**Project start: search robot for the university robotics club**

The club is entering a rescue contest. It needs a tracked search-and-rescue robot with a folding sensor arm. The operator sits outside a plywood arena, steers by radio and looks for victims through openings in the walls. We build one this year. Students will mend it between runs with hand tools, in a pit without machines.

**Size and mass**
- At most 800 mm long, 500 mm wide and 1.1 m high with the arm folded.
- It must turn on the spot in a 1.2 m bay.
- Two people lift it over the arena wall, so at most 40 kg.

**Driving, arm folded**
- 0.3 m/s on the level.
- Slopes of 25 degrees, and 80 mm sills up and down.
- Loose debris 20 mm high must pass underneath.
- It must hold on the slope with the power off.

**Looking, standing on level floor**
- Camera up to 1.4 m above the floor, ahead and to either side.
- 0.5 kg of extra sensors at the camera.
- The club's camera is given: 42 mm square, 60 mm long, four M3 threads on a 30 mm square round the lens.
- A sideways knock against a wall must not break the arm.

**Supply and safety**
- 24 V main supply. The club has chargers for 24 V and 12 V lithium packs.
- 30 minutes of driving on a charge. Packs are changed between runs with nothing else taken off.
- A stop button in plain reach on the robot. Loss of radio must also stop it.

The arena is dry and indoors, with dust and splinters.

Material, bought units and outside work should stay under 6,000 euros.

We have lathes, mills, saws, welding, a sheet-metal bench and printers. Regular suppliers do sheet cutting, moulding, casting, gear cutting, grinding, plating and circuit boards.

# The design

## What the arena asks of tracks and arm

I allow 30 kg at first. The pieces then add up to some 34.5 kg, so I calculate with 35 kg.

- **Slope:** 35 × 9.81 × sin 25° = 145 N, or 73 N a track.
- **Turning on the spot:** with friction of 0.7, 512 mm of track on the ground and 370 mm between tracks, 0.7 × 343 × 0.512 / 4 / 0.37 = 83 N a track.
- **Arm level and stretched:** 9.81 × (3.6 × 0.30 + 1.15 × 0.73 + 0.3 × 1.05 + 0.5 × 1.11) = 27 N m at the shoulder. The terms are upper arm, forearm, head and payload, in kg and m.

## A tall arm on a short hull

| Choice | Taken | Alternative, and why it loses |
|---|---|---|
| Arm | Two links, 450 and 560 mm, on a shoulder 480 mm up | One link to 1.4 m is 0.92 m long; laid back from the shoulder it overhangs the tail by 0.4 m |
| Folding | Forearm beside the upper arm, 130 mm off its middle | In one plane, the longer forearm runs into the turret |
| Drive sprocket | Raised, 168 mm up at the rear | On the ground, its bearings would take the knocks of sills on top of the chain's pull, which alone comes close to their rating |
| Track | Bought roller chain with riveted shoes | A moulded belt needs a mould for one robot, which the budget won't bear, and can't be mended link by link |

Two 5 mm side plates stand 300 mm apart, joined by bars and rods, with a 4 mm deck on the bars. The batteries lie low between them. The tail rod is steel because its 1 kg helps to hold the tail down.

Stretching the loaded arm moves the centre of mass by 2.79 kg m / 35 kg = 80 mm. That takes it from an estimated 179 mm to about 100 mm behind the front ground wheel, so the robot stands.

## A chain that touches only four teeth

The raised sprocket has 28 teeth, but the chain wraps it by only 50°, or 3.9 teeth. It must never run slack. A die spring pushes each tail axle back with 36 N/mm × 13 mm = 468 N. With the tail run at 50° this keeps 468 / (1 + cos 50°) = 285 N in the chain.

The motor's peak of 25 N m adds 25 / 0.0567 = 441 N. The axle then gives 1.5 mm and stands on a sleeve round the spring. The 24 mm slot takes up 39 mm of chain, more than the two pitches that come out at a time.

The sprocket runs in its own two 6804 bearings, so the gearbox carries little but torque. At peak the chain's two runs together pull on it with some 590 N, so the outer bearing takes 590 × 24.5 / 7 = 2.1 kN, close to its static rating of about 2.3 kN.

## Torque at each joint

| Axis | Needs, N m | Rated, N m | Drive |
|---|---|---|---|
| Track | (73 + 83) × 0.0567 = 8.8, turning on the slope | 10 | 90 W gearmotor with brake |
| Yaw | friction and starting only, on level floor | 10 | worm gearmotor, 17:102 spur pair |
| Shoulder | 27 | 40 | planetary gearmotor with brake, 40:1 worm |
| Elbow | 9.81 × (1.15 × 0.28 + 0.3 × 0.60 + 0.5 × 0.66) = 8.2 | 10 | as yaw |
| Tilt | 9.81 × (0.5 × 0.117 + 0.3 × 0.08) = 0.8 | 1.1 | hobby servo |
| Pan | 9.81 × 0.5 × 0.042 = 0.2 | 1.1 | hobby servo |

The elbow's gearmotor gives 1.8 N m, so it needs the 6:1 spur pair; the yaw uses the same set. Their worms lock themselves, which saves two brakes. A locked worm would also take every knock, so each pinion sits on a slip clutch set for 20 N m at the joint. That is 18 N sideways at the stretched head. The potentiometers sit on the joint shafts, so a slip loses no position.

Tooth force at slip is about 430 N. Each pinion therefore runs in two 6803 bearings in a carrier, not on the gearmotor's shaft.

The yaw spindle has two 6005 bearings 29 mm apart, which take 27 / 0.029 = 0.93 kN each. The upper arm is two 50 × 25 × 1.5 tubes; at the shoulder they see 27,400 / 3,740 = 7 MPa.

## One robot, so no moulds

| Pieces | Material | Process, and what it asks |
|---|---|---|
| Side frames, cheeks | 6061, 5 and 10 mm | Laser; each cheek's bearing seat and locating holes in one set-up on the mill |
| Deck, tray, floor, brackets | 5052, 2 and 4 mm | Laser; folded pieces share 2 mm sheet and one bend radius |
| Bars, posts, tension blocks and slides | 6061 | Sawn, drilled, tapped |
| Axles, idlers, drive shafts | C45 | Turned; idler teeth milled |
| Pinions, clutch hubs, worm and shoulder shafts | 42CrMo4 | Turned; pinions hobbed, the two shafts' seats ground |
| Spur gears; levers | 7075 | Hobbed; milled |
| Arm tubes, track shoes | 6063 | Sawn and drilled; crush sleeves keep through bolts from denting the tubes |
| Rollers; guides and skids | acetal | Turned; laser |
| Gear guards | PA12 | Sintered from powder, without a mould |
| Guard lid, panel | ABS | Laser, flat |
| Boards | FR4 | Etched |

Chain, motors, worm set, bearings, springs, batteries, cameras and servos are bought.

## Power, stopping and wires

The 24 V pack feeds a breaker, a contactor, then the track driver and the arm's relay board. A 12 V pack feeds controller, radio and cameras, so motor dips don't reset them. The stop button drops the contactor and the signal that releases the brakes. So does 300 ms of radio silence. Spring-applied brakes then hold 25 N m at each sprocket, against 4.1 N m on the slope.

One loom runs from the panel to a junction box on the arm, with a loop for the yaw and a bow for the shoulder. The forearm's leads have their own loop at the elbow. There are no hoses.

## Building and mending

Frame, rods and fixed axles come first, then drives, tensioners and wheels. The chains are closed next, and the deck goes on with its yaw joint. The upper arm is built on the bench between its cheeks and bolted to the turntable, then the forearm with its head slides onto the elbow's shaft; panel, batteries and cables follow.

One shoe on each chain is screwed, over the connecting link, so the track opens with hand tools. The other shoes are riveted and the wheels' bearings pressed in, which the pit can't redo: spare lengths of chain and spare wheels with bearings must be made up beforehand. Each pack lifts 28 mm and slides out through a side window once its straps and plug are undone.

## Check against the brief

The model doesn't yet have three changes named below: it still has the front ground wheel and nose wheel in their old places and 6803 bearings at the pinions, and lacks the cover over the panel's boards.

| Target | Verdict |
|---|---|
| 800 × 500 × 1,100 mm | Met: about 720 × 420 × 988 |
| Turn in 1.2 m | Met: turning about the middle of the ground run, the nose corners sweep a circle of 0.94 m |
| 40 kg | To be weighed; estimate 34.5 kg |
| 0.3 m/s | To be tested; 28 × 12.7 mm × 1 rev/s = 0.36 m/s without load |
| 25° slope | Torque met; grip to be tested |
| 80 mm sill | Up: to be tested, estimate 100. Down: missed nose first, estimate 50; tail first about 100. Before release the front ground wheel must move forward, and the nose wheel with it, or the track meets a sill too steeply to climb it; how far is to be worked out and tested, as a longer ground run takes more torque to turn |
| 20 mm debris | Met: 24 mm under the side frames |
| Hold without power | Met on brake torque; grip to be tested |
| Camera at 1.4 m, ahead and to the sides | Met: 1.43 m with the lens level, 1.59 m looking up; yaw 90° each way |
| 0.5 kg at the camera | Torque and fixing met, room to be tried with the sensors themselves: the torque suffices at every joint, and a lug with two M3 holes on the head's bracket takes the extra sensors, which would otherwise have no fixing. It lies in the bracket's base, beside the camera, and passes the forearm with 5 mm to spare when the head pans; on the upright face it would carry them out to 127 mm from the tilt axis. Sensors centred over its holes, with their middle no higher than the lens, stay within the 117 mm reckoned above, but have only 24 × 24 × 48 mm there, too little for half a kilo. Larger ones must stand farther out to the side. The tilt servo's rated torque holds 0.5 kg up to (1.1 / 9.81 - 0.3 × 0.08) / 0.5 = 0.176 m from its axis; the elbow then needs 8.5 N m and the shoulder 28 N m, both within their rating. All must reach no farther back than the lug, and clear the track when the arm is folded |
| Club's camera | Met: the 46 mm wide bracket takes its 42 mm face, with four M3 holes on a 30 mm square |
| Sideways knock | To be tested; the yaw slips when the arm is stretched out, but not when it stands upright; the bending that a knock then causes at elbow and shoulder must be worked out before release |
| 24 V supply, pack change | Met: lithium packs of 24 V and 12 V, to suit the club's chargers, held by straps and plug alone |
| 30 minutes | To be tested; 240 Wh / 277 W = 52 min with both track motors at full output and 65% efficiency |
| Stop button, radio loss | Reach met: the button stands on top of the right-hand posts, its head 0.58 m up. Function to be tested on the finished circuit |
| 6,000 euros | Not costed; bought chain, hobby servos and mould-free parts serve it, but material, bought units and outside work must be priced and added up before anything is ordered |

**Weak spots**
- The tall arm makes the robot tip over its nose at atan(179 / 255) = 35°. The controller therefore limits it to 0.12 m/s wherever the slope exceeds 20°.
- The shoulder has no slip clutch, so its worm set takes any knock in the arm's plane. How hard a one it bears stays open, and is to be calculated before release.
- The elbow has little torque to spare.
- At clutch slip the pinions' upper bearings see 1.1 kN at the yaw and 1.3 kN at the elbow, above their static rating of about 0.9 kN. Repeated slips will wear them. Before release, 6903 bearings (17 × 30 × 7, about 2.5 kN) must replace both pairs; 10.5 mm apart in the same carrier, bored out to 30 mm and with a new sleeve between them, they see at most 1.6 kN.
- The body is open to dust, which I accept for all but the panel's boards. They need a cover against it and the splinters before the first run in the arena, and that need is missed. Their leads bow some 50 mm out in front of them and leave upward, downward and to the right, so the cover's depth and outlets are to be worked out; whether the boards stay cool beneath it is to be tested.

design.py (build123d, millimetres) builds the pieces and their assembly, and ends with product, the parts list, where each made piece names the folder of its shop programs. Part 1 of 5:

FILE: design.py
"""Tracked search-and-rescue robot with a folding sensor arm. x runs to its right, y forward from the tail, z up."""
import math
from collections import defaultdict
from contextlib import contextmanager
from functools import cache

from build123d import *


# ---------------------------------------------------------------- standards
COARSE = {2: 0.4, 3: 0.5, 4: 0.7, 5: 0.8, 6: 1, 8: 1.25, 10: 1.5}  # ISO metric pitches
CLEAR = {2: 2.4, 3: 3.4, 4: 4.5, 5: 5.5, 6: 6.6, 8: 9, 10: 10.2}  # clearance holes
BEARINGS = {  # bore, outside, width, inner ring
    "6001": (12, 28, 8, 17.1), "6002": (15, 32, 9, 20.4), "6005": (25, 47, 12, 32), "6201": (12, 32, 10, 18.4), "6202": (15, 35, 11, 21.4),
    "6803": (17, 26, 5, 19.6), "6804": (20, 32, 7, 23.8), "6904": (20, 37, 9, 25.4),
}
SHAFT_CLIPS = {15: (14.3, 1, 3.6, 2.2), 20: (19, 1.2, 4, 2.6), 25: (23.9, 1.2, 4.4, 3)}  # DIN 471: groove, thickness, lug, width
BORE_CLIPS = {28: (29.4, 1.2, 4.8, 2.9), 32: (33.7, 1.2, 5.4, 3.2), 47: (49.5, 1.75, 6.4, 4.4)}  # DIN 472
KEYWAYS = {8: (3, 1.8, 1.4), 12: (4, 2.5, 1.8), 15: (5, 3, 2.3), 20: (6, 3.5, 2.8)}  # DIN 6885: width, depth in the shaft, depth in the hub; the motors' 8 mm shafts come with the next larger key
CAP_HEADS = {2: (3.8, 2, 1.5), 3: (5.5, 3, 2.5), 4: (7, 4, 3), 5: (8.5, 5, 4), 6: (10, 6, 5)}  # ISO 4762: diameter, height, socket
BUTTON_HEADS = {3: (5.7, 1.65, 2), 4: (7.6, 2.2, 2.5), 5: (9.5, 2.75, 3), 6: (10.5, 3.3, 4)}  # ISO 7380
PILOT = {2.9: 2.3, 3.5: 2.8}  # holes for tapping screws
DOWELS = {4: 12, 6: 20, 8: 16}  # ISO 2338: length by diameter
DOWEL_SLOT, DOWEL_PLAY = 1, 0.02  # the second dowel of a pair has this play along and across its slot
WASHERS = {4: (4.3, 9, 0.8), 5: (5.3, 10, 1), 6: (6.4, 12, 1.6)}  # ISO 7089
PRESS, PRESS_IN_PLASTIC, PRESS_ON_SHAFT = 0.02, 0.08, 0.01  # by which a pressed bearing or dowel is tight
LEAD_IN = 0.4  # chamfer on turned edges
GROOVE = "groove"  # marks a turned step whose edges stay sharp
UP, DOWN, RIGHT, LEFT, AHEAD, BACK = (0, 0, 1), (0, 0, -1), (1, 0, 0), (-1, 0, 0), (0, 1, 0), (0, -1, 0)
SIDES = (1, -1)  # right, left
ON, UNDER = (Align.CENTER, Align.CENTER, Align.MIN), (Align.CENTER, Align.CENTER, Align.MAX)


def polar(radius, degrees):
    return radius * math.cos(math.radians(degrees)), radius * math.sin(math.radians(degrees))


def ring_of(count, diameter, first=0):
    return [polar(diameter / 2, first + k * 360 / count) for k in range(count)]


def grid(x, y):
    return [(i * x / 2, j * y / 2) for j in (-1, 1) for i in (-1, 1)]


def facing(point, way, x=None):
    """A place at point whose z runs along way."""
    return Location(Plane(point, x_dir=x, z_dir=way))


def across(x, y=0, z=0, side=1, turn=0):
    """A place whose z runs across the robot toward side, and whose x points forward, raised by turn."""
    return facing((x, y, z), (side, 0, 0), (0, *polar(1, turn)))


def over(points, z=0):
    return [Pos(*p, z) for p in points]


def under(points, z=0):
    return [Pos(*p, z) * Rot(180, 0, 0) for p in points]


def flat(place, x=0, y=0):
    """Where the point x, y of a place lies on the plate that carries it."""
    return tuple((place * Pos(x, y)).position)[:2]


def steps(start, *lengths, way=1):
    """Corners (r, z) of a turned face, from z = start through (diameter, length) steps; way is -1 for a bore. Outer edges get a lead-in."""
    corners, z = [], start
    for k, (d, length, *_) in enumerate(lengths):
        for at, beside, inward in ((z, lengths[k - 1:k] if k else (), 1), (z + length, lengths[k + 1:k + 2], -1)):
            stands_out = not beside or way * (d - beside[0][0]) > 5 * LEAD_IN and GROOVE not in beside[0]
            corners += [(d / 2 - way * LEAD_IN, at), (d / 2, at + inward * LEAD_IN)][::inward] if stands_out else [(d / 2, at)]
        z += length
    return corners


def clip_groove(clips, d):
    return clips[d][0], clips[d][1] + 0.1, GROOVE


# ---------------------------------------------------------------- tracks
PITCH, ROLLER_D, LINK_H, LINK_T = 12.7, 8.51, 11.81, 1.55  # roller chain 08B-1
INNER_W, INNER_LINK_W, OUTER_GAP, PIN_D, PIN_L = 7.75, 11.3, 11.4, 4.45, 17
TAB_RISE, TAB_W, TAB_SPAN, TAB_T, RIVET_SPAN = 8.9, 11, 36.4, 1.5, 25.4  # K1 attachment on each outer link
LINKS = 124
MASTER, MASTER_PIN, MASTER_CLIP = 55, 1.5, (9, 0.8)  # which link is the connecting link, how much further its pins stand out, and its spring clip
TRACK_X = 185  # middle of each track
SHOE_L, SHOE_W, SHOE_H, SHOE_WALL = 50, 20, 6, 2
PAD_W, PAD_T, PAD_HOLE = 15.8, 6, 8
RIVET_D, RIVET_HOLE, TAB_HOLE, RIVET_HEAD = 4, 4.1, 4.3, (7, 2.4)  # the attachment's hole is that of ISO 606
DRIVE_TEETH, IDLER_TEETH = 28, 13
DRIVE_R, IDLER_R = (PITCH / 2 / math.sin(math.pi / n) for n in (DRIVE_TEETH, IDLER_TEETH))
TOOTH_RISE, TOOTH_W, TOOTH_TAPER = 3.6, 7.2, 1.6  # the tallest teeth of ISO 606
AXLE_Z = IDLER_R + TAB_RISE + SHOE_WALL + PAD_T
DRIVE = (185, 168)
NOSE = (674, DRIVE[1] + DRIVE_R - IDLER_R)
FRONT = (555, AXLE_Z)
ROLLERS = [(221, AXLE_Z), (398, AXLE_Z)]


def chain_path(tail_y):
    """For each sprocket in turn: centre, radius, teeth, the angle at which the chain meets it, the angle through which it wraps it, and the straight run that follows."""
    wheels = [((tail_y, AXLE_Z), IDLER_R, IDLER_TEETH), (FRONT, IDLER_R, IDLER_TEETH), (NOSE, IDLER_R, IDLER_TEETH), (DRIVE, DRIVE_R, DRIVE_TEETH)]
    runs = []
    for (a, ra, _), (b, rb, _) in zip(wheels, wheels[1:] + wheels[:1]):
        far = math.dist(a, b)
        runs.append((math.degrees(math.atan2(b[1] - a[1], b[0] - a[0]) - math.acos((ra - rb) / far)), math.sqrt(far**2 - (ra - rb) ** 2)))
    return [(*wheel, runs[k - 1][0], (runs[k][0] - runs[k - 1][0]) % 360, runs[k][1]) for k, wheel in enumerate(wheels)]


def tensioned(tail_y):
    """Where the tail axle stands when the chain is taut."""
    for _ in range(30):
        tail_y += (sum(teeth * wrap / 360 + run / PITCH for _, _, teeth, _, wrap, run in chain_path(tail_y)) - LINKS) * PITCH / 2
    return tail_y


def chain_pins():
    """The chain's pins, and for each sprocket the angle of one roller on it."""
    pins, phases, ahead = [], [], 0
    for centre, r, teeth, meets, wrap, run in chain_path(TAIL[0]):
        phases.append(meets + ahead * 360 / teeth)
        arc = teeth * wrap / 360
        while ahead < arc + run / PITCH - 1e-6:
            angle = meets + min(ahead, arc) * 360 / teeth
            pins.append(Vector(centre) + Vector(polar(r, angle)) + Vector(polar(max(ahead - arc, 0) * PITCH, angle + 90)))
            ahead += 1
        ahead -= arc + run / PITCH
    return pins, phases


TAIL_NOMINAL, TAIL_TRAVEL = 41, 24  # the slot is worth 39 of chain, of which two pitches come out at a time
TAIL = (tensioned(TAIL_NOMINAL), AXLE_Z)
PINS, (*IDLER_PHASES, DRIVE_PHASE) = chain_pins()
LINK_PLACES = [Location((p + q) / 2, (0, 0, math.degrees(math.atan2(q.Y - p.Y, q.X - p.X)))) for p, q in zip(PINS, PINS[1:] + PINS[:1])]
IDLERS = [TAIL, FRONT, NOSE]

# ---------------------------------------------------------------- frame
INSIDE, FRAME_T = 150, 5  # half the width between the side frames
OUTSIDE = INSIDE + FRAME_T
DECK_Z, DECK_T, DECK_Y = 222, 4, (195, 625)
FRAME_OUTLINE = [(10, 24), (566, 24), (694, 190), (694, DECK_Z), (185, DECK_Z), (145, 185), (145, 150), (180, 100), (180, 63), (10, 63)]
FRAME_WINDOWS = [[(280, 65), (432, 65), (370, 196), (280, 196)], [(462, 60), (555, 60), (655, 196), (398, 196)]]
CROSS_BAR, BAR = 15, 20  # square bar of the cross bars and of the tension blocks
BARS = [(y, DECK_Z - DECK_T - CROSS_BAR / 2) for y in (250, 410, 610)]
BAR_SCREWS_X = (-125, 0, 125)
TAIL_ROD_D, CROSS_ROD_D, ROD_THREAD, TAIL_RUN_OUT = 24, 16, 18, (10.5, 3)  # the tail rod is of steel, to keep the tail down, and is counterbored for the run-out of its axles' threads
SLIDE_PLAY = 0.2  # at each face of a side frame, in whose slot the tail axle slides
TAIL_ROD_OUTSIDE = steps(SLIDE_PLAY - INSIDE, (TAIL_ROD_D, 2 * (INSIDE - SLIDE_PLAY)))
CROSS_ROD_OUTSIDE = steps(-INSIDE, (CROSS_ROD_D, 2 * INSIDE))
COLLAR_X, COLLAR_D, COLLAR_W = -70, 28, 12  # set collar DIN 705 on the rear cross rod
AXLE_SHANK, AXLE_COLLAR, AXLE_FLATS = 20, 18, 19
AXLE_OUTSIDE = steps(-AXLE_SHANK, (10, AXLE_SHANK), (22, AXLE_COLLAR), (16, 4), (12, 15.8))
AXLE_END = AXLE_OUTSIDE[-1][1]
SLIDE_T, SLIDE_H, SLIDE_X, NECK_D = 16, 25, (-13, 29), 16  # the tension slide lies on the frame, round the tail axle's neck
TAIL_FLANGE_Z, TAIL_FLANGE_T = SLIDE_T + SLIDE_PLAY, 4.8
TAIL_AXLE_OUTSIDE = steps(-AXLE_SHANK, (10, AXLE_SHANK - FRAME_T - SLIDE_PLAY), (NECK_D, FRAME_T + SLIDE_PLAY + TAIL_FLANGE_Z), (22, TAIL_FLANGE_T), (16, 1, GROOVE), (12, 15.8))
WHEEL_HUB = steps(-10.5, (37, 22))
WHEEL_BORE = steps(-10.5, (24, 2.5), (28 - PRESS, 16), clip_groove(BORE_CLIPS, 28), (28 - PRESS, 2.2), way=-1)  # two bearings 6001
IDLER_RIM = [(WHEEL_HUB[1][0], TOOTH_W / 2), (IDLER_R - 4, TOOTH_W / 2), (IDLER_R + TOOTH_RISE, TOOTH_W / 2 - TOOTH_TAPER)]
IDLER_OUTSIDE = [*WHEEL_HUB[:2], *[(r, -z) for r, z in IDLER_RIM], *IDLER_RIM[::-1], *WHEEL_HUB[2:]]
ROLLER_W, ROLLER_TREAD, ROLLER_RIB, ROLLER_FLANGE, FLANGE_LEAD = 34, 41.25, (44, 7), 60, 1.5  # it runs on the chain's plates, with a rib between them and a flange on each side
FLANGE_GAP = 26  # clears the longest connecting pin of ISO 606, which ends 12.4 from the chain's middle, with the rib's play
ROLLER_HALF = [(ROLLER_RIB[0] / 2, ROLLER_RIB[1] / 2), (ROLLER_TREAD / 2, ROLLER_RIB[1] / 2), (ROLLER_TREAD / 2, FLANGE_GAP / 2), (ROLLER_FLANGE / 2 - FLANGE_LEAD, FLANGE_GAP / 2),
               (ROLLER_FLANGE / 2, FLANGE_GAP / 2 + FLANGE_LEAD), (ROLLER_FLANGE / 2, ROLLER_W / 2 - LEAD_IN), (ROLLER_FLANGE / 2 - LEAD_IN, ROLLER_W / 2)]
ROLLER_OUTSIDE = [*[(r, -z) for r, z in ROLLER_HALF[::-1]], *ROLLER_HALF]
ROLLER_BORE = steps(-ROLLER_W / 2, (24, 9), (28 - PRESS_IN_PLASTIC, 16), clip_groove(BORE_CLIPS, 28), (28 - PRESS_IN_PLASTIC, 7.7), way=-1)
TENSION_Y, TENSION_L, TENSION_SPAN, TENSION_SCREW, SLIDE_THREAD = 158, 38, 24, 120, 12
SPRING_D, SPRING_FREE, SPRING_FITTED, RECOIL = 16, 64, 51, 1.5  # 470 N keeps 290 N in the chain; under a harder pull the axle gives by RECOIL and stands on the sleeve
RECOIL_OUTSIDE, RECOIL_BORE = steps(0, (19.5, SPRING_FITTED - RECOIL)), steps(0, (SPRING_D + 0.2, SPRING_FITTED - RECOIL), way=-1)
GUIDE_T, GUIDE_TOP = 6, DRIVE[1] + DRIVE_R - ROLLER_D / 2 - 0.1
GUIDE_OUTLINE = [(255, 198), (635, 198), (635, GUIDE_TOP - 5), (615, GUIDE_TOP), (275, GUIDE_TOP), (255, GUIDE_TOP - 5)]
GUIDE_HOLES = [(y, 208) for y in (300, 445, 590)]
GUIDE_GAP = TRACK_X - GUIDE_T / 2 - OUTSIDE
GUIDE_SPACER_OUTSIDE, GUIDE_SPACER_BORE = steps(0, (12, GUIDE_GAP)), steps(0, (CLEAR[5], GUIDE_GAP), way=-1)
SKID_Z, SKID_GAP = 22.5, GUIDE_GAP - BAR  # a ground run that is lifted by 1.4 slides on its rollers under the skid, with the rivets 11 below the tension block
SKID_OUTLINE = [(118, 33), (138, SKID_Z), (174, SKID_Z), (192, 33), (167, 63), (149, 63)]
SKID_SPACER_OUTSIDE, SKID_SPACER_BORE = steps(0, (10, SKID_GAP)), steps(0, (CLEAR[5], SKID_GAP), way=-1)
TENSION_HOLES = [(TENSION_Y, AXLE_Z + side * TENSION_SPAN / 2) for side in SIDES]
SHEET_T, BEND_R = 2, 2  # all folded pieces
BEND_RELIEF = BEND_R + SHEET_T + 1  # by which a bend ends short of another
FLOOR_Y, FLOOR_Z, FLOOR_RAMP = (68, 150), 25, (54, 12)  # the floor between the tail rails; from its crease it rises into the lee of the rear cross rod, by this length and angle
FLOOR_H, FLOOR_SCREWS = 20, [(y, FLOOR_Z + 12) for y in (90, 134)]  # its flanges
TRAY_Y, TRAY_Z, TRAY_W, TRAY_H, TRAY_SPAN, TRAY_SCREW_Z = 336, 36, 104, 38, 70, 20  # its floor lies higher than the undersides of the cross rods
TRAY_WALL, PACK_PAD_T, PACK_LIFT = 60, 10, 28  # walls shield the packs, which lie on foam, and are lifted and drawn out through the side windows
PACK_W, PACK_H, MAIN_L, LOGIC_L, PACK_PLAY = 95, 70, 180, 65, 0.5
PACK_Z = SHEET_T + PACK_PAD_T
END_PAD, END_PAD_T = (56, TRAY_H - PACK_Z), 6  # each pack lies between two rubber pads, which stand proud of the tray's screws
PACKS_X = [side * (INSIDE - SHEET_T - END_PAD_T - PACK_PLAY - length / 2) for side, length in ((-1, MAIN_L), (1, LOGIC_L))]
DIVIDER_X, DIVIDER, DIVIDER_L, DIVIDER_WALL = (MAIN_L - LOGIC_L) / 2, (25, 40), 60, 2  # a box section between the packs
DIVIDER_HOLES = [(0, side * 20) for side in SIDES]
STRAP_W, STRAP_T, STRAP_SLOT, STRAPS_X = 20, 1.5, 3, (-110, 7, 116)  # the straps pass through the walls, so that the floor shields them

# ---------------------------------------------------------------- track drive
MOTOR_OFFSET, MOTOR_TURN, MOTOR_D, GEARBOX_T, MOTOR_L = 45, -40, 100, 22, 56
MOTOR_BOSS, MOTOR_PCD = 40, 60
MOTOR_HOLES = ring_of(4, MOTOR_PCD, 45)
HOUSING_FLANGE = 6
HOUSING_OUTSIDE = steps(-2, (MOTOR_BOSS, 2), (96, HOUSING_FLANGE), (46, 20 - HOUSING_FLANGE))
HOUSING_BORE = steps(-2, (29, 4), (32, 14), clip_groove(BORE_CLIPS, 32), (32, 2.7), way=-1)  # two bearings 6804
SPROCKET_T, SPROCKET_BORE = 6, 25
SPROCKET_HOLES, SPROCKET_WINDOWS, SPROCKET_WINDOW_D = ring_of(4, 38, 45), ring_of(6, 72), 24  # a key reaches the motor's screws through the windows
DRIVE_SHAFT_OUTSIDE = steps(-1.5, (20 + PRESS_ON_SHAFT, 2.2), clip_groove(SHAFT_CLIPS, 20), (20 + PRESS_ON_SHAFT, 14), (22.5, 5), (50, 6), (SPROCKET_BORE - 0.05, SPROCKET_T))
DRIVE_SHAFT_BORE = steps(-1.5, (12, 34.5), way=-1)

# ---------------------------------------------------------------- arm
ARM_Y, SHOULDER_Z, UPPER_ARM, FOREARM, FOREARM_X = 525, 480, 450, 560, 130
FOLD = 11
YAW_RANGE, SHOULDER_RANGE, ELBOW_RANGE, HEAD_RANGE = (-90, 90), (0, 110), (10, 180), (-90, 90)
PLATE_T, JOINT_D, SHOULDER_D, LIP_D = 10, 15, 20, 26  # cheeks and levers, the shafts of yaw and elbow, that of the shoulder, the hole behind a bearing 6002
RING_L, SHIM_T = 10, 0.5  # a ring and its shim, which is chosen to take up the tolerances of tubes and plates
RING_OUTSIDE, RING_BORE = steps(0, (20, RING_L - SHIM_T)), steps(0, (JOINT_D + 0.1, RING_L - SHIM_T), way=-1)
SHOULDER_RING_OUTSIDE, SHOULDER_RING_BORE = steps(0, (24, RING_L - SHIM_T)), steps(0, (SHOULDER_D + 0.1, RING_L - SHIM_T), way=-1)

# worm gearmotor of yaw and elbow, as sold
WORM_GEAR_MOTOR_BOX_L = 58  # gearbox length
WORM_GEAR_MOTOR_BOX_W = 40  # gearbox width
WORM_GEAR_MOTOR_BOX_H = 33  # gearbox height
WORM_GEAR_MOTOR_END = 18  # from the shaft to the gearbox's far end
WORM_GEAR_MOTOR_MOTOR = 31.5  # motor diameter
WORM_GEAR_MOTOR_MOTOR_L = 52  # motor length
WORM_GEAR_MOTOR_SHAFT = 8  # output shaft's diameter
WORM_GEAR_MOTOR_OUT = 15  # shaft beyond the mounting face
WORM_GEAR_MOTOR_IN = 30  # shaft inside the gearbox
WORM_GEAR_MOTOR_WHEEL = (28, 12)  # diameter and width of the worm wheel, which holds the shaft endwise
WORM_GEAR_MOTOR_KEY = (8, 10)  # middle and length of the key in the shaft
WORM_GEAR_MOTOR_BOSS = 13  # diameter of the bush round the shaft
WORM_GEAR_MOTOR_BOSS_H = 1  # height of that bush
WORM_GEAR_MOTOR_HX = 48  # fixing holes, along the gearbox
WORM_GEAR_MOTOR_HY = 30  # fixing holes, across
WORM_GEAR_MOTOR_SCREW = 4  # fixing thread, metric coarse
WORM_GEAR_MOTOR_DEEP = 6  # depth of the thread

# spur stage of yaw and elbow
MODULE, PINION_TEETH, GEAR_TEETH, GEAR_W, BACKLASH = 1, 17, 102, 8, 0.1
SPUR_CENTRES, SPUR_RATIO = MODULE * (PINION_TEETH + GEAR_TEETH) / 2, GEAR_TEETH / PINION_TEETH
GEAR_L, GEAR_GAP, GEAR_WINDOWS, GEAR_WINDOW_D = 16, 9, ring_of(6, 62), 20
GEAR_OUTSIDE, GEAR_BORE = steps(0, (MODULE * (GEAR_TEETH + 2), GEAR_W), (28, GEAR_L - GEAR_W)), steps(0, (JOINT_D, GEAR_L), way=-1)
WORM_BOX, WORM_BOX_X = (WORM_GEAR_MOTOR_BOX_L, WORM_GEAR_MOTOR_BOX_W), WORM_GEAR_MOTOR_END - WORM_GEAR_MOTOR_BOX_L / 2
WORM_MOTOR_HOLES = [(WORM_BOX_X + x, y) for x, y in grid(WORM_GEAR_MOTOR_HX, WORM_GEAR_MOTOR_HY)]
CARRIER_T, CARRIER_LIP, CARRIER_BEARINGS_Z = 20, 23, (1.5, 14)  # two bearings 6803 keep the teeth's force off the gearmotor's shaft
RETAINER = (22, 32, 1)  # a shim ring DIN 988 between carrier and plate keeps the bearings in
RETAINER_Z = CARRIER_T - RETAINER[2]
CARRIER_SLEEVE_Z, CARRIER_SLEEVE_L = 6.5, 7.4
CARRIER_SLEEVE_OUTSIDE, CARRIER_SLEEVE_BORE = steps(CARRIER_SLEEVE_Z, (25.9, CARRIER_SLEEVE_L)), steps(CARRIER_SLEEVE_Z, (22, CARRIER_SLEEVE_L), way=-1)
CARRIER_DOWELS = [(-18, -12), (-18, 12)]  # they set the centre distance

# slip clutch in each pinion, heights from the gearmotor's face: two disc springs press the pinion and its disc with 790 N onto a lining on the hub.
# The shim under them is chosen so that it slips at 3.4 N m, which is the joint's peak torque of 20 N m
CLUTCH_D, CLUTCH_HOLE, CLUTCH_FACE_Z, CLUTCH_PIN, CLUTCH_DISC_T = 28, 29, 23.5, 8, 3
LINING_BORE, LINING_T, CLUTCH_SHIM = 20, 1, (7, 13, 1)
DISC_SPRING, DISC_SPRING_FREE, DISC_SPRING_FITTED = (7.2, 14, 0.8), 1.1, 0.88  # DIN 2093 A 14: bore, outside and thickness, and its heights
HUB_SOCKET, HUB_RELIEF_Z, HUB_THREAD = 15, 13.5, 11
PINION_Z, PINION_NECK_D, PINION_FLATS, PINION_TEETH_Z, PINION_W = 25, 14, 11, 32, 15
PINION_SEAT_Z, PINION_TOP = CLUTCH_FACE_Z + LINING_T + CLUTCH_DISC_T, PINION_TEETH_Z + PINION_W
PINION_OUTSIDE = steps(PINION_Z, (PINION_NECK_D, PINION_TEETH_Z - PINION_Z), (MODULE * (PINION_TEETH + 2), PINION_W))  # the hob runs out over the neck
PINION_BORE = steps(PINION_Z, (CLUTCH_PIN, PINION_TOP - PINION_Z), way=-1)
HUB_TOP = PINION_TOP + CLUTCH_SHIM[2] + 2 * DISC_SPRING_FITTED
HUB_OUTSIDE = steps(CARRIER_BEARINGS_Z[0], (17 + PRESS_ON_SHAFT, RETAINER_Z - CARRIER_BEARINGS_Z[0]), (19.5, 1.5), (CLUTCH_D, 3), (CLUTCH_PIN - 0.04, PINION_TOP - CLUTCH_FACE_Z - 0.5),
                    (CLUTCH_SHIM[0] - 0.05, HUB_TOP - PINION_TOP + 0.5))

# guards, which shut in each spur pair with its striker and switches
GUARD_R, GUARD_LOBE, GUARD_WALL, GUARD_PLAY = 56, 25, 2, 0.5  # inside, round the gear and round the pinion
GUARD_BOSS_R, GUARD_BOSS, GUARD_PILOT = 59.5, 8, 12

# potentiometer, limit switches and stops of each main joint
SENSOR_SPACER, SENSOR_SPAN, SENSOR_STUB, SENSOR_SET = 15, 42, 8.5, 14
SENSOR_OFF = SENSOR_SPACER + SHEET_T
SENSOR_HOLES = ring_of(2, SENSOR_SPAN)
STRIKER_R, STRIKER_D, STOP_D, STOP_T, STOP_CORE = 42, 8, 12, 5, 8
STOP_SLEEVE_OUTSIDE, STOP_SLEEVE_BORE = steps(0, (STOP_CORE, STOP_T)), steps(0, (5.2, STOP_T), way=-1)
SWITCH_T, SWITCH_SPAN, SWITCH_ROLLER = 6.4, 9.5, (6.3, 14.4)
SWITCH_PRESSED, SWITCH_PAST, STOP_PAST = 13, 8.7, 21.7  # the roller's top opens the switch at 14.5 +-1 above its holes, which is 1 to 5 degrees past the range; the stop is met at 8
FOLD_PRESSED, FOLD_STOP, FOLD_STOP_R = 12, 7, 88  # the folding elbow opens its switch between 9.4 and 7.3 degrees; at 7 its lever lands on a stop, with the forearm 35 from the shoulder's axis, clear of the sensor


def limit_kit(first, last, folds=False):
    """Switches, their screws and the stops on a plate over which a striker swings from the angle first to last; a joint that folds has its first stop elsewhere."""
    near, far = (Pos(-SWITCH_ROLLER[0], STRIKER_R - STRIKER_D / 2 - pressed) for pressed in (FOLD_PRESSED if folds else SWITCH_PRESSED, SWITCH_PRESSED))
    switches = [Rot(0, 0, first - SWITCH_PAST - 90) * near, Rot(0, 0, last + SWITCH_PAST - 90) * Pos(0, 0, SWITCH_T) * Rot(0, 180, 0) * far]
    screws = [flat(switch, side * SWITCH_SPAN / 2) for switch in switches for side in SIDES]
    return switches, screws, [polar(STRIKER_R, first - STOP_PAST), polar(STRIKER_R, last + STOP_PAST)][folds:]


YAW_KIT, SHOULDER_KIT, ELBOW_KIT = limit_kit(*YAW_RANGE), limit_kit(-SHOULDER_RANGE[1], -SHOULDER_RANGE[0]), limit_kit(*ELBOW_RANGE, folds=True)

# yaw bearing, heights from the deck's top
YAW_HOLES, YAW_SPIGOT = ring_of(6, 100), 60
YAW_HOUSING_OUTSIDE = steps(-3, (YAW_SPIGOT, 3), (116, 8), (60, 40))
YAW_HOUSING_BORE = steps(-3, (40, 4), (47 - PRESS, 41), clip_groove(BORE_CLIPS, 47), (47 - PRESS, 4.15), way=-1)
YAW_BEARINGS_Z = (1, 30)
YAW_SLEEVE_OUTSIDE, YAW_SLEEVE_BORE = steps(0, (31, 17)), steps(0, (25.2, 17), way=-1)  # between the inner rings
YAW_STANDOFF, YAW_STANDOFFS = 35, [(-62, 45), (62, 45), (0, -74)]
YAW_PLATE_Z = -DECK_T - YAW_STANDOFF - DECK_T
YAW_GEAR_Z = YAW_PLATE_Z + DECK_T + GEAR_GAP
YAW_PLATE_OUTLINE = [(-89, 60), (74, 60), (74, 30), (56, -32), (12, -86), (-12, -86), (-89, -46)]
YAW_KEY_TURN = -90
YAW_BUSH = (JOINT_D + 0.03, 19, 10)  # sintered bush ISO 2795, which centres the plate on the spindle
YAW_MOTOR = Pos(-SPUR_CENTRES, 0) * Rot(0, 0, 90)
YAW_GUARD_SCREWS, YAW_GUARD_NOTCH = ring_of(3, 2 * GUARD_BOSS_R), (Pos(-42.5, -40) * Rot(0, 0, -31), 22, 7)  # the notch passes the switches' leads and the head of a motor screw
TURNTABLE_Z, TURNTABLE_W, TURNTABLE_T, TURNTABLE_PILOT = 58, 80, 15, 20
TURNTABLE_HOLES, CHEEK_SCREWS_Y, CHEEK_DOWELS_Y, DOWEL_DEEP = ring_of(6, 54), (-28, 0, 28), (-14, 14), 12
SPINDLE_OUTSIDE = steps(YAW_PLATE_Z - SENSOR_STUB, (JOINT_D, 20.4), clip_groove(SHAFT_CLIPS, 15), (JOINT_D, GEAR_L), (25, 13.7), clip_groove(SHAFT_CLIPS, 25), (25, 41), (31, 8), (68, 8), (TURNTABLE_PILOT - 0.05, 4))
SPINDLE_HOLLOW = (16, 64)

# upper arm, heights from the shoulder
TUBE_W, TUBE_D, TUBE_WALL, TUBE_Z = 50, 25, 1.5, (25, 392)
TUBE_X = (PLATE_T + TUBE_W) / 2
ARM_HALF = PLATE_T / 2 + TUBE_W
LEVER_BOLTS, ELBOW_BOLTS, LEVER_L, LEVER_R, LEVER_BLEND = (60, 88), (345, 380), 100, 24, 100
LEVER_HUB, FOREARM_HUB, LEVER_SET_Z = (44, 30), (28, 20), 20  # diameter and length of each hub
SLEEVE_D, SLEEVE_HOLE = 10, 10.1  # crush sleeves
GROMMET_Z, TIE_Z, JUNCTION_Z, JUNCTION_SPAN = 318, 110, 156, 48
CLIP_Z, CLIP_D, CLIP_SCREW = 215, 15, 13  # cable clip on the front of the left tube
SENSOR_LEAD_D, TIE_T, TIE_LEADS_X = 2.8, 1.2, (44, 47, 50)  # the shoulder's three sensor leads are gripped under the tie
LEAD_CLIP_Z, LEAD_CLIP_D, LEAD_CLIP_SCREW = -55, 9, 10  # and, beyond their loop, by a clip on the sensor cheek's rear edge
CHEEK_X = ARM_HALF + PLATE_T + RING_L
FOOT_Z = DECK_Z + TURNTABLE_Z - SHOULDER_Z
CHEEK_HOLES, CHEEK_DOWELS = ([(y, FOOT_Z + TURNTABLE_T / 2) for y in row] for row in (CHEEK_SCREWS_Y, CHEEK_DOWELS_Y))
CHEEK_R, CHEEK_WINDOW, SHOULDER_SENSOR_TURN = 52, (-119, 112, 52), 275
DRIVE_LIP, SENSOR_LIP = 33, 29.5  # the holes behind the shoulder's bearings 6904 and 6804
LOOM_D, LOOM_CLIP_SCREW, LOOM_CLIP_X = 14, 15, -40  # the loom's clips on left post and turntable

# shoulder worm stage: a bought matched set in a closed housing that is packed with grease
WORM_D, WORM_L, WORM_HUB, WORM_BORE, WHEEL_TEETH, WHEEL_D, WHEEL_W, WHEEL_HUB_L = 26, 32, (18, 15), 12, 40, 80, 18, 14  # module 2, lead angle 4.4 degrees
WORM_CENTRES, WORM_LEAN = (WORM_D + WHEEL_D) / 2, 27
WORM_OUTSIDE = steps(-WORM_L / 2 - WORM_HUB[1], WORM_HUB, (WORM_D, WORM_L))
WORM_WHEEL_OUTSIDE = steps(-WHEEL_W / 2 - WHEEL_HUB_L, (25, 2), (32, WHEEL_HUB_L - 2), (WHEEL_D + 6, WHEEL_W))
WORM_WHEEL_BORE = steps(WORM_WHEEL_OUTSIDE[0][1], (SHOULDER_D, WHEEL_HUB_L + WHEEL_W), way=-1)
BOX_T, BOX_HALF, BOX_X, BOX_CORNERS, BOX_ROOM = 44, 50, (-77, 49), (8, 22), (88, 40)  # the housing: thickness, half height, ends, their radii, and the wheel's room
BOX_SCREWS, BOX_DOWELS = [(x, side * y) for x, y in ((-27, 42.5), (36, 36)) for side in SIDES], [(25, side * 44) for side in SIDES]
BOX_ON_CHEEK = Rot(0, 0, -WORM_LEAN)
WORM_IN_BOX = facing((-WORM_CENTRES, 0, -BOX_T / 2), AHEAD, RIGHT)
WORM_BEARINGS_Z, WORM_FLOOR = (WORM_OUTSIDE[0][1] - BEARINGS["6201"][2], 34), 26  # the upper one, a 6202, takes the thrust of the arm's weight
WORM_MOUTH, WORM_SEAT, WORM_RELIEF_T = WORM_IN_BOX * Pos(0, 0, BOX_HALF), BOX_HALF - WORM_BEARINGS_Z[1] + 1, 0.5
WORM_SOCKET, WORM_RELIEF, WORM_KEY_L = 20, 18, 25
WORM_SHAFT_OUTSIDE = steps(WORM_BEARINGS_Z[0], (WORM_BORE, WORM_L / 2 - WORM_BEARINGS_Z[0]), (20, WORM_BEARINGS_Z[1] - WORM_L / 2), (JOINT_D + PRESS_ON_SHAFT, 22))
PLANET_HOLES, PLANET_BOSS, PLANET_KEY = ring_of(4, 32, 45), 25, (12, 14)
MOTOR_BLOCK_T, MOTOR_BLOCK_SPIGOT, MOTOR_BLOCK_GRIP, MOTOR_BLOCK_HOLES = 10, 4.9, 5, grid(38, 34)  # its spigot leaves the worm 0.1 of end float
MOTOR_BLOCK_OUTSIDE = steps(-MOTOR_BLOCK_SPIGOT, (BEARINGS["6202"][1] - 0.03, MOTOR_BLOCK_SPIGOT), (62, MOTOR_BLOCK_T))
MOTOR_BLOCK_BORE = steps(-MOTOR_BLOCK_SPIGOT, (29, 2), (PLANET_BOSS + 0.05, MOTOR_BLOCK_SPIGOT + MOTOR_BLOCK_T - 2), way=-1)
WORM_X = CHEEK_X + PLATE_T + BOX_T / 2
WHEEL_END = WORM_X + WHEEL_W / 2
DRIVE_CHEEK_OUTLINE = [(-TURNTABLE_W / 2, FOOT_Z), (TURNTABLE_W / 2, FOOT_Z), (TURNTABLE_W / 2, -70),
                       *[flat(BOX_ON_CHEEK, x, y) for x, y in ((BOX_X[1], -32), (BOX_X[1], 38), (37, BOX_HALF), (-BOX_HALF, BOX_HALF), (-BOX_HALF, -BOX_HALF), (-14, -BOX_HALF))], (-TURNTABLE_W / 2, -52)]
SHOULDER_CLIP_X = CHEEK_X + BEARINGS["6804"][2]
SHOULDER_SHAFT_OUTSIDE = steps(-WHEEL_END - 3.3, (SHOULDER_D, 2), clip_groove(SHAFT_CLIPS, 20), (SHOULDER_D, WHEEL_END + SHOULDER_CLIP_X), clip_groove(SHAFT_CLIPS, 20), (SHOULDER_D, 1.7), (JOINT_D, SENSOR_OFF - SENSOR_STUB))
SHOULDER_KEY_L, ELBOW_KEY_L, YAW_KEY_L = 32, 32, 14
SHOULDER_KEYS = (*[side * (ARM_HALF + PLATE_T - SHOULDER_KEY_L / 2) for side in SIDES], SHOULDER_KEY_L / 2 - WHEEL_END)

# elbow, from its axis
OUTER_CHEEK_OUTLINE = [(-16, -120), (TUBE_D / 2, -120), (20, -92), (62, -92), (62, -20), (44, 24), (-40, 24), (-68, -20), (-16, -62)]
INNER_CHEEK_OUTLINE = [(-TUBE_D / 2, -120), (TUBE_D / 2, -120), (TUBE_D / 2, -34), (27, -8), (20, 27), (-30, 27), (-72, 18), (-72, -12), (-38, -18), (-TUBE_D / 2, -58)]
ELBOW_HOLES = [(0, z - UPPER_ARM) for z in ELBOW_BOLTS]
ELBOW_MOTOR_TURN = -50
ELBOW_MOTOR = Pos(*polar(SPUR_CENTRES, ELBOW_MOTOR_TURN)) * Rot(0, 0, 90)
ELBOW_GEAR_X = ARM_HALF + PLATE_T + GEAR_GAP
ELBOW_FLOAT = 0.4  # at the inner bearing, for the tolerance of the tube between the cheeks
ELBOW_SHAFT_OUTSIDE = steps(-PLATE_T / 2 - SENSOR_STUB, (JOINT_D, PLATE_T + SENSOR_STUB + ELBOW_FLOAT), (20, TUBE_W - ELBOW_FLOAT), (JOINT_D, 54.5))
ELBOW_KEY = ELBOW_GEAR_X + 1 + ELBOW_KEY_L / 2
GUARD_H, GUARD_LUG = GEAR_GAP + GEAR_W + 1.5, 10  # the elbow's guard is a tray round the cheek, under a flat lid
GUARD_HOLES, LID_SCREWS = [(38, -75), (-57, -21)], [polar(GUARD_BOSS_R, angle) for angle in (10, 125)]
ELBOW_GUARD_NOTCH = (Pos(13, -64) * Rot(0, 0, -19), 9, 6)  # for the switches' leads
FOLD_STOP_AT, PILLAR_L = flat(Rot(0, 0, FOLD_STOP - 90), FOLD_STOP_R, -(TUBE_D + STOP_D) / 2), 26
PILLAR_OUTSIDE, PILLAR_BORE = steps(0, (10, PILLAR_L)), steps(0, (CLEAR[5], PILLAR_L), way=-1)
REAR_CAMERA, CAMERA_INSERTS = (-56, 3), [(-8, 0), (8, 0)]
FRONT_CAMERA = Pos(35, -142) * Rot(0, 0, 155)  # it looks ahead and down over the nose while the arm is folded
WING_OUTLINE = [(TUBE_D / 2, -58), (-TUBE_D / 2, -58), (-TUBE_D / 2, -108), (-122, -190), (-30, -255), (TUBE_D / 2, -255), (TUBE_D / 2, -178), (50, -162), (50, -126), (TUBE_D / 2, -110)]
TRANSMITTER, TRANSMITTER_HOLES = Pos(-62, -176) * Rot(0, 0, 35), [(-25, 0), (25, 0)]

# forearm and head
FORE_W, FORE_D, FORE_TAIL, FORE_TIP, FORE_GROMMETS_Z, GROMMET_HOLE = 60, 40, 40, 25, (-120, -470), 20
FORE_SCREWS_Z, FORE_SCREWS_SPAN = -433, 40  # two screw heads on the forearm's back
SERVO_L, SERVO_W, SERVO_AXIS, SERVO_EAR, HORN_TOP = 40.4, 20, 10.1, 2.5, 16.6  # standard hobby servo
SERVO_HOLES, HORN_HOLES, HORN_PILOT = [(x, y) for x in (-34.85, 14.65) for y in (-5, 5)], ring_of(4, 14, 45), 7
TILT_SERVO = facing((FORE_W / 2, 0, -FOREARM), RIGHT, DOWN)
YOKE_X, YOKE_WEB, YOKE_Z, YOKE_R = (-FORE_W / 2 - 1, FORE_W / 2 + HORN_TOP), 20, (-99, -35), 11
PAN_SERVO = facing((22, -YOKE_WEB, -57), BACK, UP)
TILT_FACE, TILT_STOPS = across(-FORE_W / 2, 0, -FOREARM, -1), [(side * 12, -18.1) for side in SIDES]  # rubber stops catch the unpowered head at 95 degrees
BUSH_D = 8
BUSH_OUTSIDE, BUSH_BORE = steps(0, (BUSH_D - 0.05, 3.3), (12, 1.7)), steps(0, (4.2, 5), way=-1)
HEAD_W, HEAD_BACK, HEAD_FRONT, HEAD_H, CAMERA_Z = 46, 14, 40, 66, 26  # from the pan servo's horn
CAMERA_HOLES, LENS_HOLE = grid(30, 30), 16
HEAD_SENSORS_Z, THERMOMETER, LAMP, MICROPHONE = 56, (0, 12), (-15, 8), (15, 8)  # place across, and thread, of each
HEAD_LUG, HEAD_LUG_AT, HEAD_LUG_HOLES = (24, 34), (-25, -23), [(-32, -33), (-18, -33)]  # for extra sensors, on the side that swings past the forearm and not into it

# ---------------------------------------------------------------- panel and electrics
POST, POST_TOP, PANEL_Y, PANEL_T = 15, 535, 360, 4
POSTS = [(-97.5, PANEL_Y + POST / 2), (142.5, PANEL_Y + POST / 2), (142.5, 432.5)]
POST_HOLES_Z, POST_SIDE_HOLES_Z = (300, 515), (325, 390, 495, 525)
PANEL_OUTLINE = [(-138, 280), (150, 280), (150, POST_TOP), (-105, POST_TOP), (-138, 430)]
BOARD_T, BOARD_STANDOFF = 1.6, 10
CONTROLLER, CONTROLLER_SIZE = Pos(-66, 405) * Rot(0, 0, -42), (100, 100)
RELAY_BOARD, RELAY_BOARD_SIZE = Pos(85, 410), (100, 130)
CONTROLLER_HOLES, RELAY_BOARD_HOLES = (grid(w - 12, h - 12) for w, h in (CONTROLLER_SIZE, RELAY_BOARD_SIZE))
CONTROLLER_PLUGS = {  # middle of each socket on its board
    "left encoder": (-29, -43), "right encoder": (-13, -43), "track driver": (5, -43), "yaw": (25, -43), "arm": (43, -25), "head": (43, -1), "relays": (43, 24),
    "supply": (30, 43), "coil": (12, 43), "stop": (-5, 43), "radio": (-24, 43), "slope": (-43, -4),
}
RELAY_PLUGS = {"shoulder": (-27, 57), "elbow": (-9, 57), "yaw": (9, 57), "supply": (31, -57), "brakes": (10, -57), "signals": (-12, -57), "converter": (-32, -56)}
BOARD_HOLES = [flat(CONTROLLER, *p) for p in CONTROLLER_HOLES] + [flat(RELAY_BOARD, *p) for p in RELAY_BOARD_HOLES]
RADIO, RADIO_HOLES = Pos(11, 503), [(0, -35), (0, 15)]
CONVERTER, CONVERTER_HOLES = Pos(-20, 312), [(-22, 0), (22, 0)]
PANEL_JUNCTION, JUNCTION_HOLES = Pos(80, 308) * Rot(0, 0, 90), ring_of(2, JUNCTION_SPAN, 90)
BREAKER_Z = sum(POST_SIDE_HOLES_Z[:2]) / 2
DRIVER, DRIVER_HOLES = Pos(-22, 300), grid(120, 44)
CONTACTOR, CONTACTOR_HOLES = Pos(85, 385), [(-22, 0), (22, 0)]
STRIP, STRIP_HOLES, STRIP_POLES = Pos(10, 385), [(-11.5, 0), (11.5, 0)], [-17.25, -5.75, 5.75, 17.25]
INCLINOMETER, INCLINOMETER_HOLES = Pos(-52, 386), [(-19, 0), (19, 0)]
BRACE_TOP, BRACE_H, BRACE_W = POST_TOP + 5, 55, 39
STOP_BUTTON_IN, STOP_BUTTON_HOLE, RESET_BUTTON, RESET_HOLE = 20, 22.3, (112, 505), 7.2
DECK_GROMMETS, BIG_GROMMET_HOLE = [(80, 300), (-112, 300), (60, 440)], 25
DECK_WINDOWS, DECK_WINDOW, DRIVER_WINDOW = [(side * 114, 520) for side in SIDES], (52, 150), (102, 50)  # outside the yaw guard, and under the track driver

# ---------------------------------------------------------------- cases of bought units
GEARBOX_R, ENCODER_L, MOTOR_KEY = 37, 12, (17, 20)
MOTOR_CAN = steps(-MOTOR_L, (MOTOR_D + 2, 8), (MOTOR_D - 5, 2, GROOVE), (MOTOR_D - 2, 10), (MOTOR_D - 4, 1, GROOVE), (MOTOR_D - 2, MOTOR_L - 21))
BRAKE_D, BRAKE_L, BRAKE_OUT, BRAKE_LEAD = 46, 25, 10, (0, -19)  # spring-applied brake on the rotor, under the end cap
ENCODER = Pos(MOTOR_OFFSET, 0, -GEARBOX_T - MOTOR_L)
TRACK_BRAKE = ENCODER * Pos(0, 0, BRAKE_L - BRAKE_OUT)
PLANET_L, PLANET_BRAKE = 117, (40, 20)
PLANET_OUTSIDE = steps(-PLANET_L, (41, 67), (42, 50), (PLANET_BOSS, 2.5))
SERVO_DOWN, HORN_OUTSIDE = 26.7, steps(5.7, (5.9, 8.4), (21, 2.5))
PACK_SOCKET, PLUG_NOSE, PLUG_GRIP = Pos(-14, 20, PACK_H + 7), 6, 8
XT60, XT30 = (15.6, 8.1, 7.2), (10.2, 5.2, 5)  # length, width and pitch of the main and the logic pack's keyed connector; plus is at the square end of both, toward +x
DRIVER_L, DRIVER_W, DRIVER_H = 110, 66, 64
CONTACTOR_STUDS, STRIP_W = over([(-8, 0), (8, 0)], 44), 21
BREAKER_H, BREAKER_T, BREAKER_BACK = 85, 18, 20
RAIL_W, RAIL_H, RAIL_L, RAIL_HOLES = 35, 7.5, 19, [(0, -6), (0, 6)]  # top-hat rail EN 60715
HOLDER_W, HOLDER_H, HOLDER_LEGS, HOLDER_Y = 28, 80, (37, 17), BREAKER_BACK + RAIL_H + SHEET_T  # carries the rail
HOLDER_SCREWS = [facing((SHEET_T - HOLDER_W / 2, z - BREAKER_Z, HOLDER_Y), RIGHT) for z in POST_SIDE_HOLES_Z[:2]]
RADIO_SIZE, CONVERTER_SIZE, TRANSMITTER_SIZE, JUNCTION_SIZE = (26, 95, 14), (56, 24, 16), (70, 22, 12), (44, 64, 26)
JUNCTION_SOCKETS = [  # keyed 8 mm sockets: eight in the left wall, three in the right, two on top
    *[facing((-JUNCTION_SIZE[0] / 2, y, z), LEFT) for z in (7, 19) for y in (19.5, 6.5, -6.5, -19.5)],
    *[facing((JUNCTION_SIZE[0] / 2, y, 13), RIGHT) for y in (6.5, -6.5, -19.5)],
    *[facing((x, JUNCTION_SIZE[1] / 2, 13), AHEAD) for x in (-8, 8)],
]
ARM_LOOM_SOCKET, PANEL_LOOM_SOCKET, SOCKET_L = facing((0, -JUNCTION_SIZE[1] / 2, 13), BACK), Pos(0, 0, JUNCTION_SIZE[2]), 4
AERIAL, AERIAL_D, AERIAL_L = Pos(-12, 0, TRANSMITTER_SIZE[2]), 7, 72  # a quarter wave and its plug
DRIVING_CAMERA_L, CAMERA_L, SENSOR_L = 38, 60, 20


# ================================================================ features
def half_section(outside, bore=None):
    """Half the section of a turned piece."""
    back = bore[::-1] if bore else [(0, outside[-1][1]), (0, outside[0][1])]
    with BuildSketch(Plane.XZ) as half:
        Polygon(*outside, *back, align=None)
    return half.sketch


def rounded(corners, radius):
    with BuildSketch() as outline:
        with BuildLine():
            FilletPolyline(*corners, radius=radius, close=True)
        make_face()
    return outline.sketch


def dowel_slot(pair, d):
    """The second dowel's slot points at the first dowel, so that their distance may vary."""
    (x0, y0), (x1, y1) = pair
    with BuildSketch() as slot:
        with Locations((x1, y1)):
            SlotCenterToCenter(DOWEL_SLOT, d + DOWEL_PLAY, rotation=math.degrees(math.atan2(y1 - y0, x1 - x0)))
    return slot.sketch


def dowel_holes(pair, d):
    holes(pair[:1], d)
    add(dowel_slot(pair, d), mode=Mode.SUBTRACT)


def drilled(places, d, deep):
    with Locations(*places):
        Cylinder(d / 2, deep, align=UNDER, mode=Mode.SUBTRACT)


def tapped(places, m, deep):
    """Blind threads, drilled three pitches deeper."""
    drilled(places, m, deep)
    drilled(places, m - COARSE[m], deep + 3 * COARSE[m])


def holes(points, d):
    """Holes in the sketch that is open."""
    with Locations(*points):
        Circle(d / 2, mode=Mode.SUBTRACT)


def keyway(d, turn=0):
    """A hub's keyway, toward +x unless it is turned."""
    width, _, deep = KEYWAYS[d]
    with Locations(Rot(0, 0, turn)):
        Box(d / 2 + deep, width, 100, align=(Align.MIN, Align.CENTER, Align.CENTER), mode=Mode.SUBTRACT)

def motor_socket(mouth, deep, relief):
    """A blind hole for a motor's keyed 8 mm shaft; the keyway runs out into a cross hole."""
    width, _, key = KEYWAYS[8]
    drilled([mouth], 8, deep)
    with Locations(mouth):
        Box(4 + key, width, relief, align=(Align.MIN, Align.CENTER, Align.MAX), mode=Mode.SUBTRACT)
    drilled([mouth * facing((10, 0, -relief), RIGHT)], width + 0.5, 10)


def key_place(d, z):
    return facing((d / 2 - KEYWAYS[d][1], 0, z), RIGHT, UP)


def key_seat(d, z, length):
    """The seat of a key in a shaft."""
    with BuildSketch(Plane(key_place(d, z))) as seat:
        SlotOverall(length, KEYWAYS[d][0])
    return seat.sketch


def sensor_socket(sensor):
    """A joint shaft's end takes the potentiometer's 6 mm shaft, under an M3 set screw."""
    drilled([sensor * facing((0, 0, SENSOR_STUB), DOWN)], 6.1, 13)
    drilled([sensor * facing((0, JOINT_D / 2, SENSOR_SET), AHEAD)], 3, JOINT_D / 2)


def bearing_pocket(place, number="6002", sunk=0, tight=PRESS):
    """Seat of a bearing's outer ring, with its lead-in."""
    _, outside, width, _ = BEARINGS[number]
    drilled([place], outside - tight, width + sunk)
    with Locations(place):
        Cone((outside - tight) / 2, (outside - tight) / 2 + LEAD_IN, LEAD_IN, align=UNDER, mode=Mode.SUBTRACT)


def limit_holes(face, kit, deep):
    tapped([face * at for at in over(kit[1])], 2, 5) if deep > 8 else drilled([face * at for at in over(kit[1])], 2, deep)
    drilled([face * at for at in over(kit[2])], 5 if deep > 8 else CLEAR[5], deep)


def tooth_gap(teeth, pitch_r):
    """The gap between two teeth of a sprocket for 08B chain (ISO 606), on +x."""
    seat, flank, spans = 0.505 * ROLLER_D, 0.12 * ROLLER_D * (teeth + 2), 70 - 45 / teeth
    end = Vector(pitch_r, 0) + Vector(polar(seat, 180 - spans))
    centre = Vector(pitch_r, 0) + Vector(polar(seat + flank, 180 - spans))
    out = pitch_r + TOOTH_RISE + 0.3
    tip = Vector(polar(out, math.degrees(math.atan2(centre.Y, centre.X) - math.acos((centre.length**2 + out**2 - flank**2) / (2 * centre.length * out)))))
    on = centre + ((end + tip) / 2 - centre).normalized() * flank
    with BuildSketch() as gap:
        with BuildLine():
            ThreePointArc(end, (pitch_r - seat, 0), (end.X, -end.Y))
            ThreePointArc((end.X, -end.Y), (on.X, -on.Y), (tip.X, -tip.Y))
            Polyline((tip.X, -tip.Y), (out + 1, -tip.Y), (out + 1, tip.Y), tip)
            ThreePointArc(tip, on, end)
        make_face()
    return gap.sketch


def gear_gaps(teeth, module, play, helix=0):
    """What the hob takes from a blank: 20 degree involute teeth, one of them on +x."""
    stretch = 1 / math.cos(math.radians(helix))
    r, pressure = module * teeth * stretch / 2, math.atan(math.tan(math.radians(20)) * stretch)
    base, root, tip = r * math.cos(pressure), r - 1.25 * module, r + module + 0.05

    def flank(radius, side):
        a = math.acos(min(base / radius, 1))
        return polar(radius, 180 / teeth + side * math.degrees((math.pi / teeth + play / r) / 2 + math.tan(a) - a - math.tan(pressure) + pressure))

    low = max(base, root)
    with BuildSketch() as gap:
        with BuildLine():
            for side in SIDES:
                ThreePointArc(flank(low, side), flank((2 * low + tip) / 3, side), flank(tip, side))
            Polyline(flank(tip, 1), polar(tip + 1, 180 / teeth), flank(tip, -1))
            Polyline(flank(low, 1), *[flank(root, side) for side in SIDES if root < low], flank(low, -1))
        make_face()
    return [gap.face().rotate(Axis.Z, k * 360 / teeth) for k in range(teeth)]


def folded(corners):
    """Section of a folded sheet whose outer face runs through corners, with the metal on its left."""
    path = [Vector(p) for p in corners]
    lefts = [(b - a).normalized().rotate(Axis.Z, 90) * SHEET_T for a, b in zip(path, path[1:])]
    inner = [path[0] + lefts[0], *[p + (a + b) / (1 + a.dot(b) / SHEET_T**2) for p, a, b in zip(path[1:], lefts, lefts[1:])], path[-1] + lefts[-1]]
    with BuildSketch() as section:
        Polygon(*path, *inner[::-1], align=None)
        for face, radius in ((path, BEND_R + SHEET_T), (inner, BEND_R)):
            fillet([section.vertices().sort_by_distance(p)[0] for p in face[1:-1]], radius)
    return section.sketch


def guard_outline(turn, out=0):
    """Round a gear, and round its pinion, which lies toward turn."""
    flare = math.degrees(math.acos((GUARD_R - GUARD_LOBE) / SPUR_CENTRES))
    with BuildSketch() as outline:
        with BuildLine():
            large = CenterArc((0, 0), GUARD_R + out, turn + flare, 360 - 2 * flare)
            small = CenterArc(polar(SPUR_CENTRES, turn), GUARD_LOBE + out, turn - flare, 2 * flare)
            Line(large @ 1, small @ 0)
            Line(small @ 1, large @ 0)
        make_face()
    return outline.sketch


def notch(place, width, high):
    """In the foot of a guard's wall."""
    with Locations(place):
        Box(width, 4 * GUARD_WALL, high, align=ON, mode=Mode.SUBTRACT)


def servo_window(place):
    """Window and screw holes for a standard servo in a 2 mm wall."""
    with BuildSketch(Plane(place)) as window:
        with Locations((SERVO_AXIS - SERVO_L / 2, 0)):
            RectangleRounded(SERVO_L + 1, SERVO_W + 1, 2)
        with Locations(*SERVO_HOLES):
            Circle(PILOT[3.5] / 2)
    return window.sketch


# ================================================================ chassis
@cache
def make_side_frame():
    with BuildPart() as frame:
        with BuildSketch():
            add(rounded(FRAME_OUTLINE, 15))
            for window in FRAME_WINDOWS:
                add(rounded(window, 10), mode=Mode.SUBTRACT)
            with Locations((TAIL_NOMINAL, AXLE_Z)):
                SlotCenterToCenter(TAIL_TRAVEL, NECK_D + 0.3, mode=Mode.SUBTRACT)
            holes([FRONT, NOSE, *ROLLERS], CLEAR[10])
            holes([DRIVE], MOTOR_BOSS + 0.3)
            holes([flat(Pos(*DRIVE) * Rot(0, 0, MOTOR_TURN), *p) for p in MOTOR_HOLES], CLEAR[5])
            holes(TENSION_HOLES, CLEAR[5])
            holes(BARS, CLEAR[6])
            holes(GUIDE_HOLES + FLOOR_SCREWS, 5)  # M5
            holes([(TRAY_Y + side * TRAY_SPAN / 2, TRAY_Z + TRAY_SCREW_Z) for side in SIDES], 5)  # M5
        extrude(amount=FRAME_T)
    return frame.part


@cache
def make_cross_bar():
    with BuildPart() as bar:
        Box(2 * INSIDE, CROSS_BAR, CROSS_BAR)
        tapped([facing((side * INSIDE, 0, 0), (side, 0, 0)) for side in SIDES], 6, 17)
        drilled(over([(x, 0) for x in BAR_SCREWS_X], CROSS_BAR / 2), 5, CROSS_BAR)  # M5
    return bar.part


def rod(outside):
    with BuildPart() as piece:
        revolve(half_section(outside), Axis.Z)
        tapped([facing((0, 0, side * outside[-1][1]), (0, 0, side)) for side in SIDES], 10, ROD_THREAD)
    return piece.part


@cache
def make_tail_rod():
    with BuildPart() as piece:
        add(rod(TAIL_ROD_OUTSIDE))
        drilled([facing((0, 0, side * TAIL_ROD_OUTSIDE[-1][1]), (0, 0, side)) for side in SIDES], *TAIL_RUN_OUT)
    return piece.part


@cache
def make_cross_rod():
    return rod(CROSS_ROD_OUTSIDE)


def axle(outside, collar_z, collar):
    with BuildPart() as piece:
        revolve(half_section(outside), Axis.Z)
        with Locations(*[(side * (AXLE_FLATS / 2 + 5), 0, collar_z) for side in SIDES]):
            Box(10, 30, collar, align=ON, mode=Mode.SUBTRACT)  # spanner flats
        tapped([Pos(0, 0, AXLE_END)], 5, 12)
    return piece.part


@cache
def make_stub_axle():
    return axle(AXLE_OUTSIDE, 0, AXLE_COLLAR)


@cache
def make_tail_axle():
    """Its neck seats on the tail rod, so that it is tightened once and slides with the rod."""
    return axle(TAIL_AXLE_OUTSIDE, TAIL_FLANGE_Z, TAIL_FLANGE_T)


@cache
def make_idler():
    with BuildPart() as idler:
        revolve(half_section(IDLER_OUTSIDE, WHEEL_BORE), Axis.Z)
        with BuildSketch():
            with PolarLocations(0, IDLER_TEETH):
                add(tooth_gap(IDLER_TEETH, IDLER_R))
        extrude(amount=TOOTH_W / 2, both=True, mode=Mode.SUBTRACT)
    return idler.part


@cache
def make_road_roller():
    with BuildPart() as roller:
        revolve(half_section(ROLLER_OUTSIDE, ROLLER_BORE), Axis.Z)
    return roller.part


@cache
def make_tension_block():
    with BuildPart() as block:
        Box(BAR, TENSION_L, BAR, align=ON)
        drilled([facing((BAR / 2, 0, BAR / 2), RIGHT)], CLEAR[6], BAR)
        drilled(under([(0, side * TENSION_SPAN / 2) for side in SIDES]), 5, BAR)  # M5
    return block.part


@cache
def make_track_skid():
    with BuildPart() as skid:
        with BuildSketch():
            add(rounded(SKID_OUTLINE, 5))
            holes(TENSION_HOLES, CLEAR[5])
        extrude(amount=GUIDE_T)
    return skid.part


@cache
def make_skid_spacer():
    with BuildPart() as spacer:
        revolve(half_section(SKID_SPACER_OUTSIDE, SKID_SPACER_BORE), Axis.Z)
    return spacer.part


@cache
def make_tension_slide():
    with BuildPart() as slide:
        with Locations((sum(SLIDE_X) / 2, 0)):
            Box(SLIDE_X[1] - SLIDE_X[0], SLIDE_H, SLIDE_T, align=ON)
        drilled([Pos(0, 0, SLIDE_T)], NECK_D + 0.1, SLIDE_T)
        tapped([facing((SLIDE_X[1], 0, BAR / 2), RIGHT)], 6, SLIDE_THREAD + 2)
    return slide.part


@cache
def make_recoil_sleeve():
    with BuildPart() as sleeve:
        revolve(half_section(RECOIL_OUTSIDE, RECOIL_BORE), Axis.Z)
    return sleeve.part


@cache
def make_track_guide():
    with BuildPart() as guide:
        with BuildSketch():
            add(rounded(GUIDE_OUTLINE, 5))
            holes(GUIDE_HOLES, CLEAR[5])
        extrude(amount=GUIDE_T)
    return guide.part


@cache
def make_guide_spacer():
    with BuildPart() as spacer:
        revolve(half_section(GUIDE_SPACER_OUTSIDE, GUIDE_SPACER_BORE), Axis.Z)
    return spacer.part
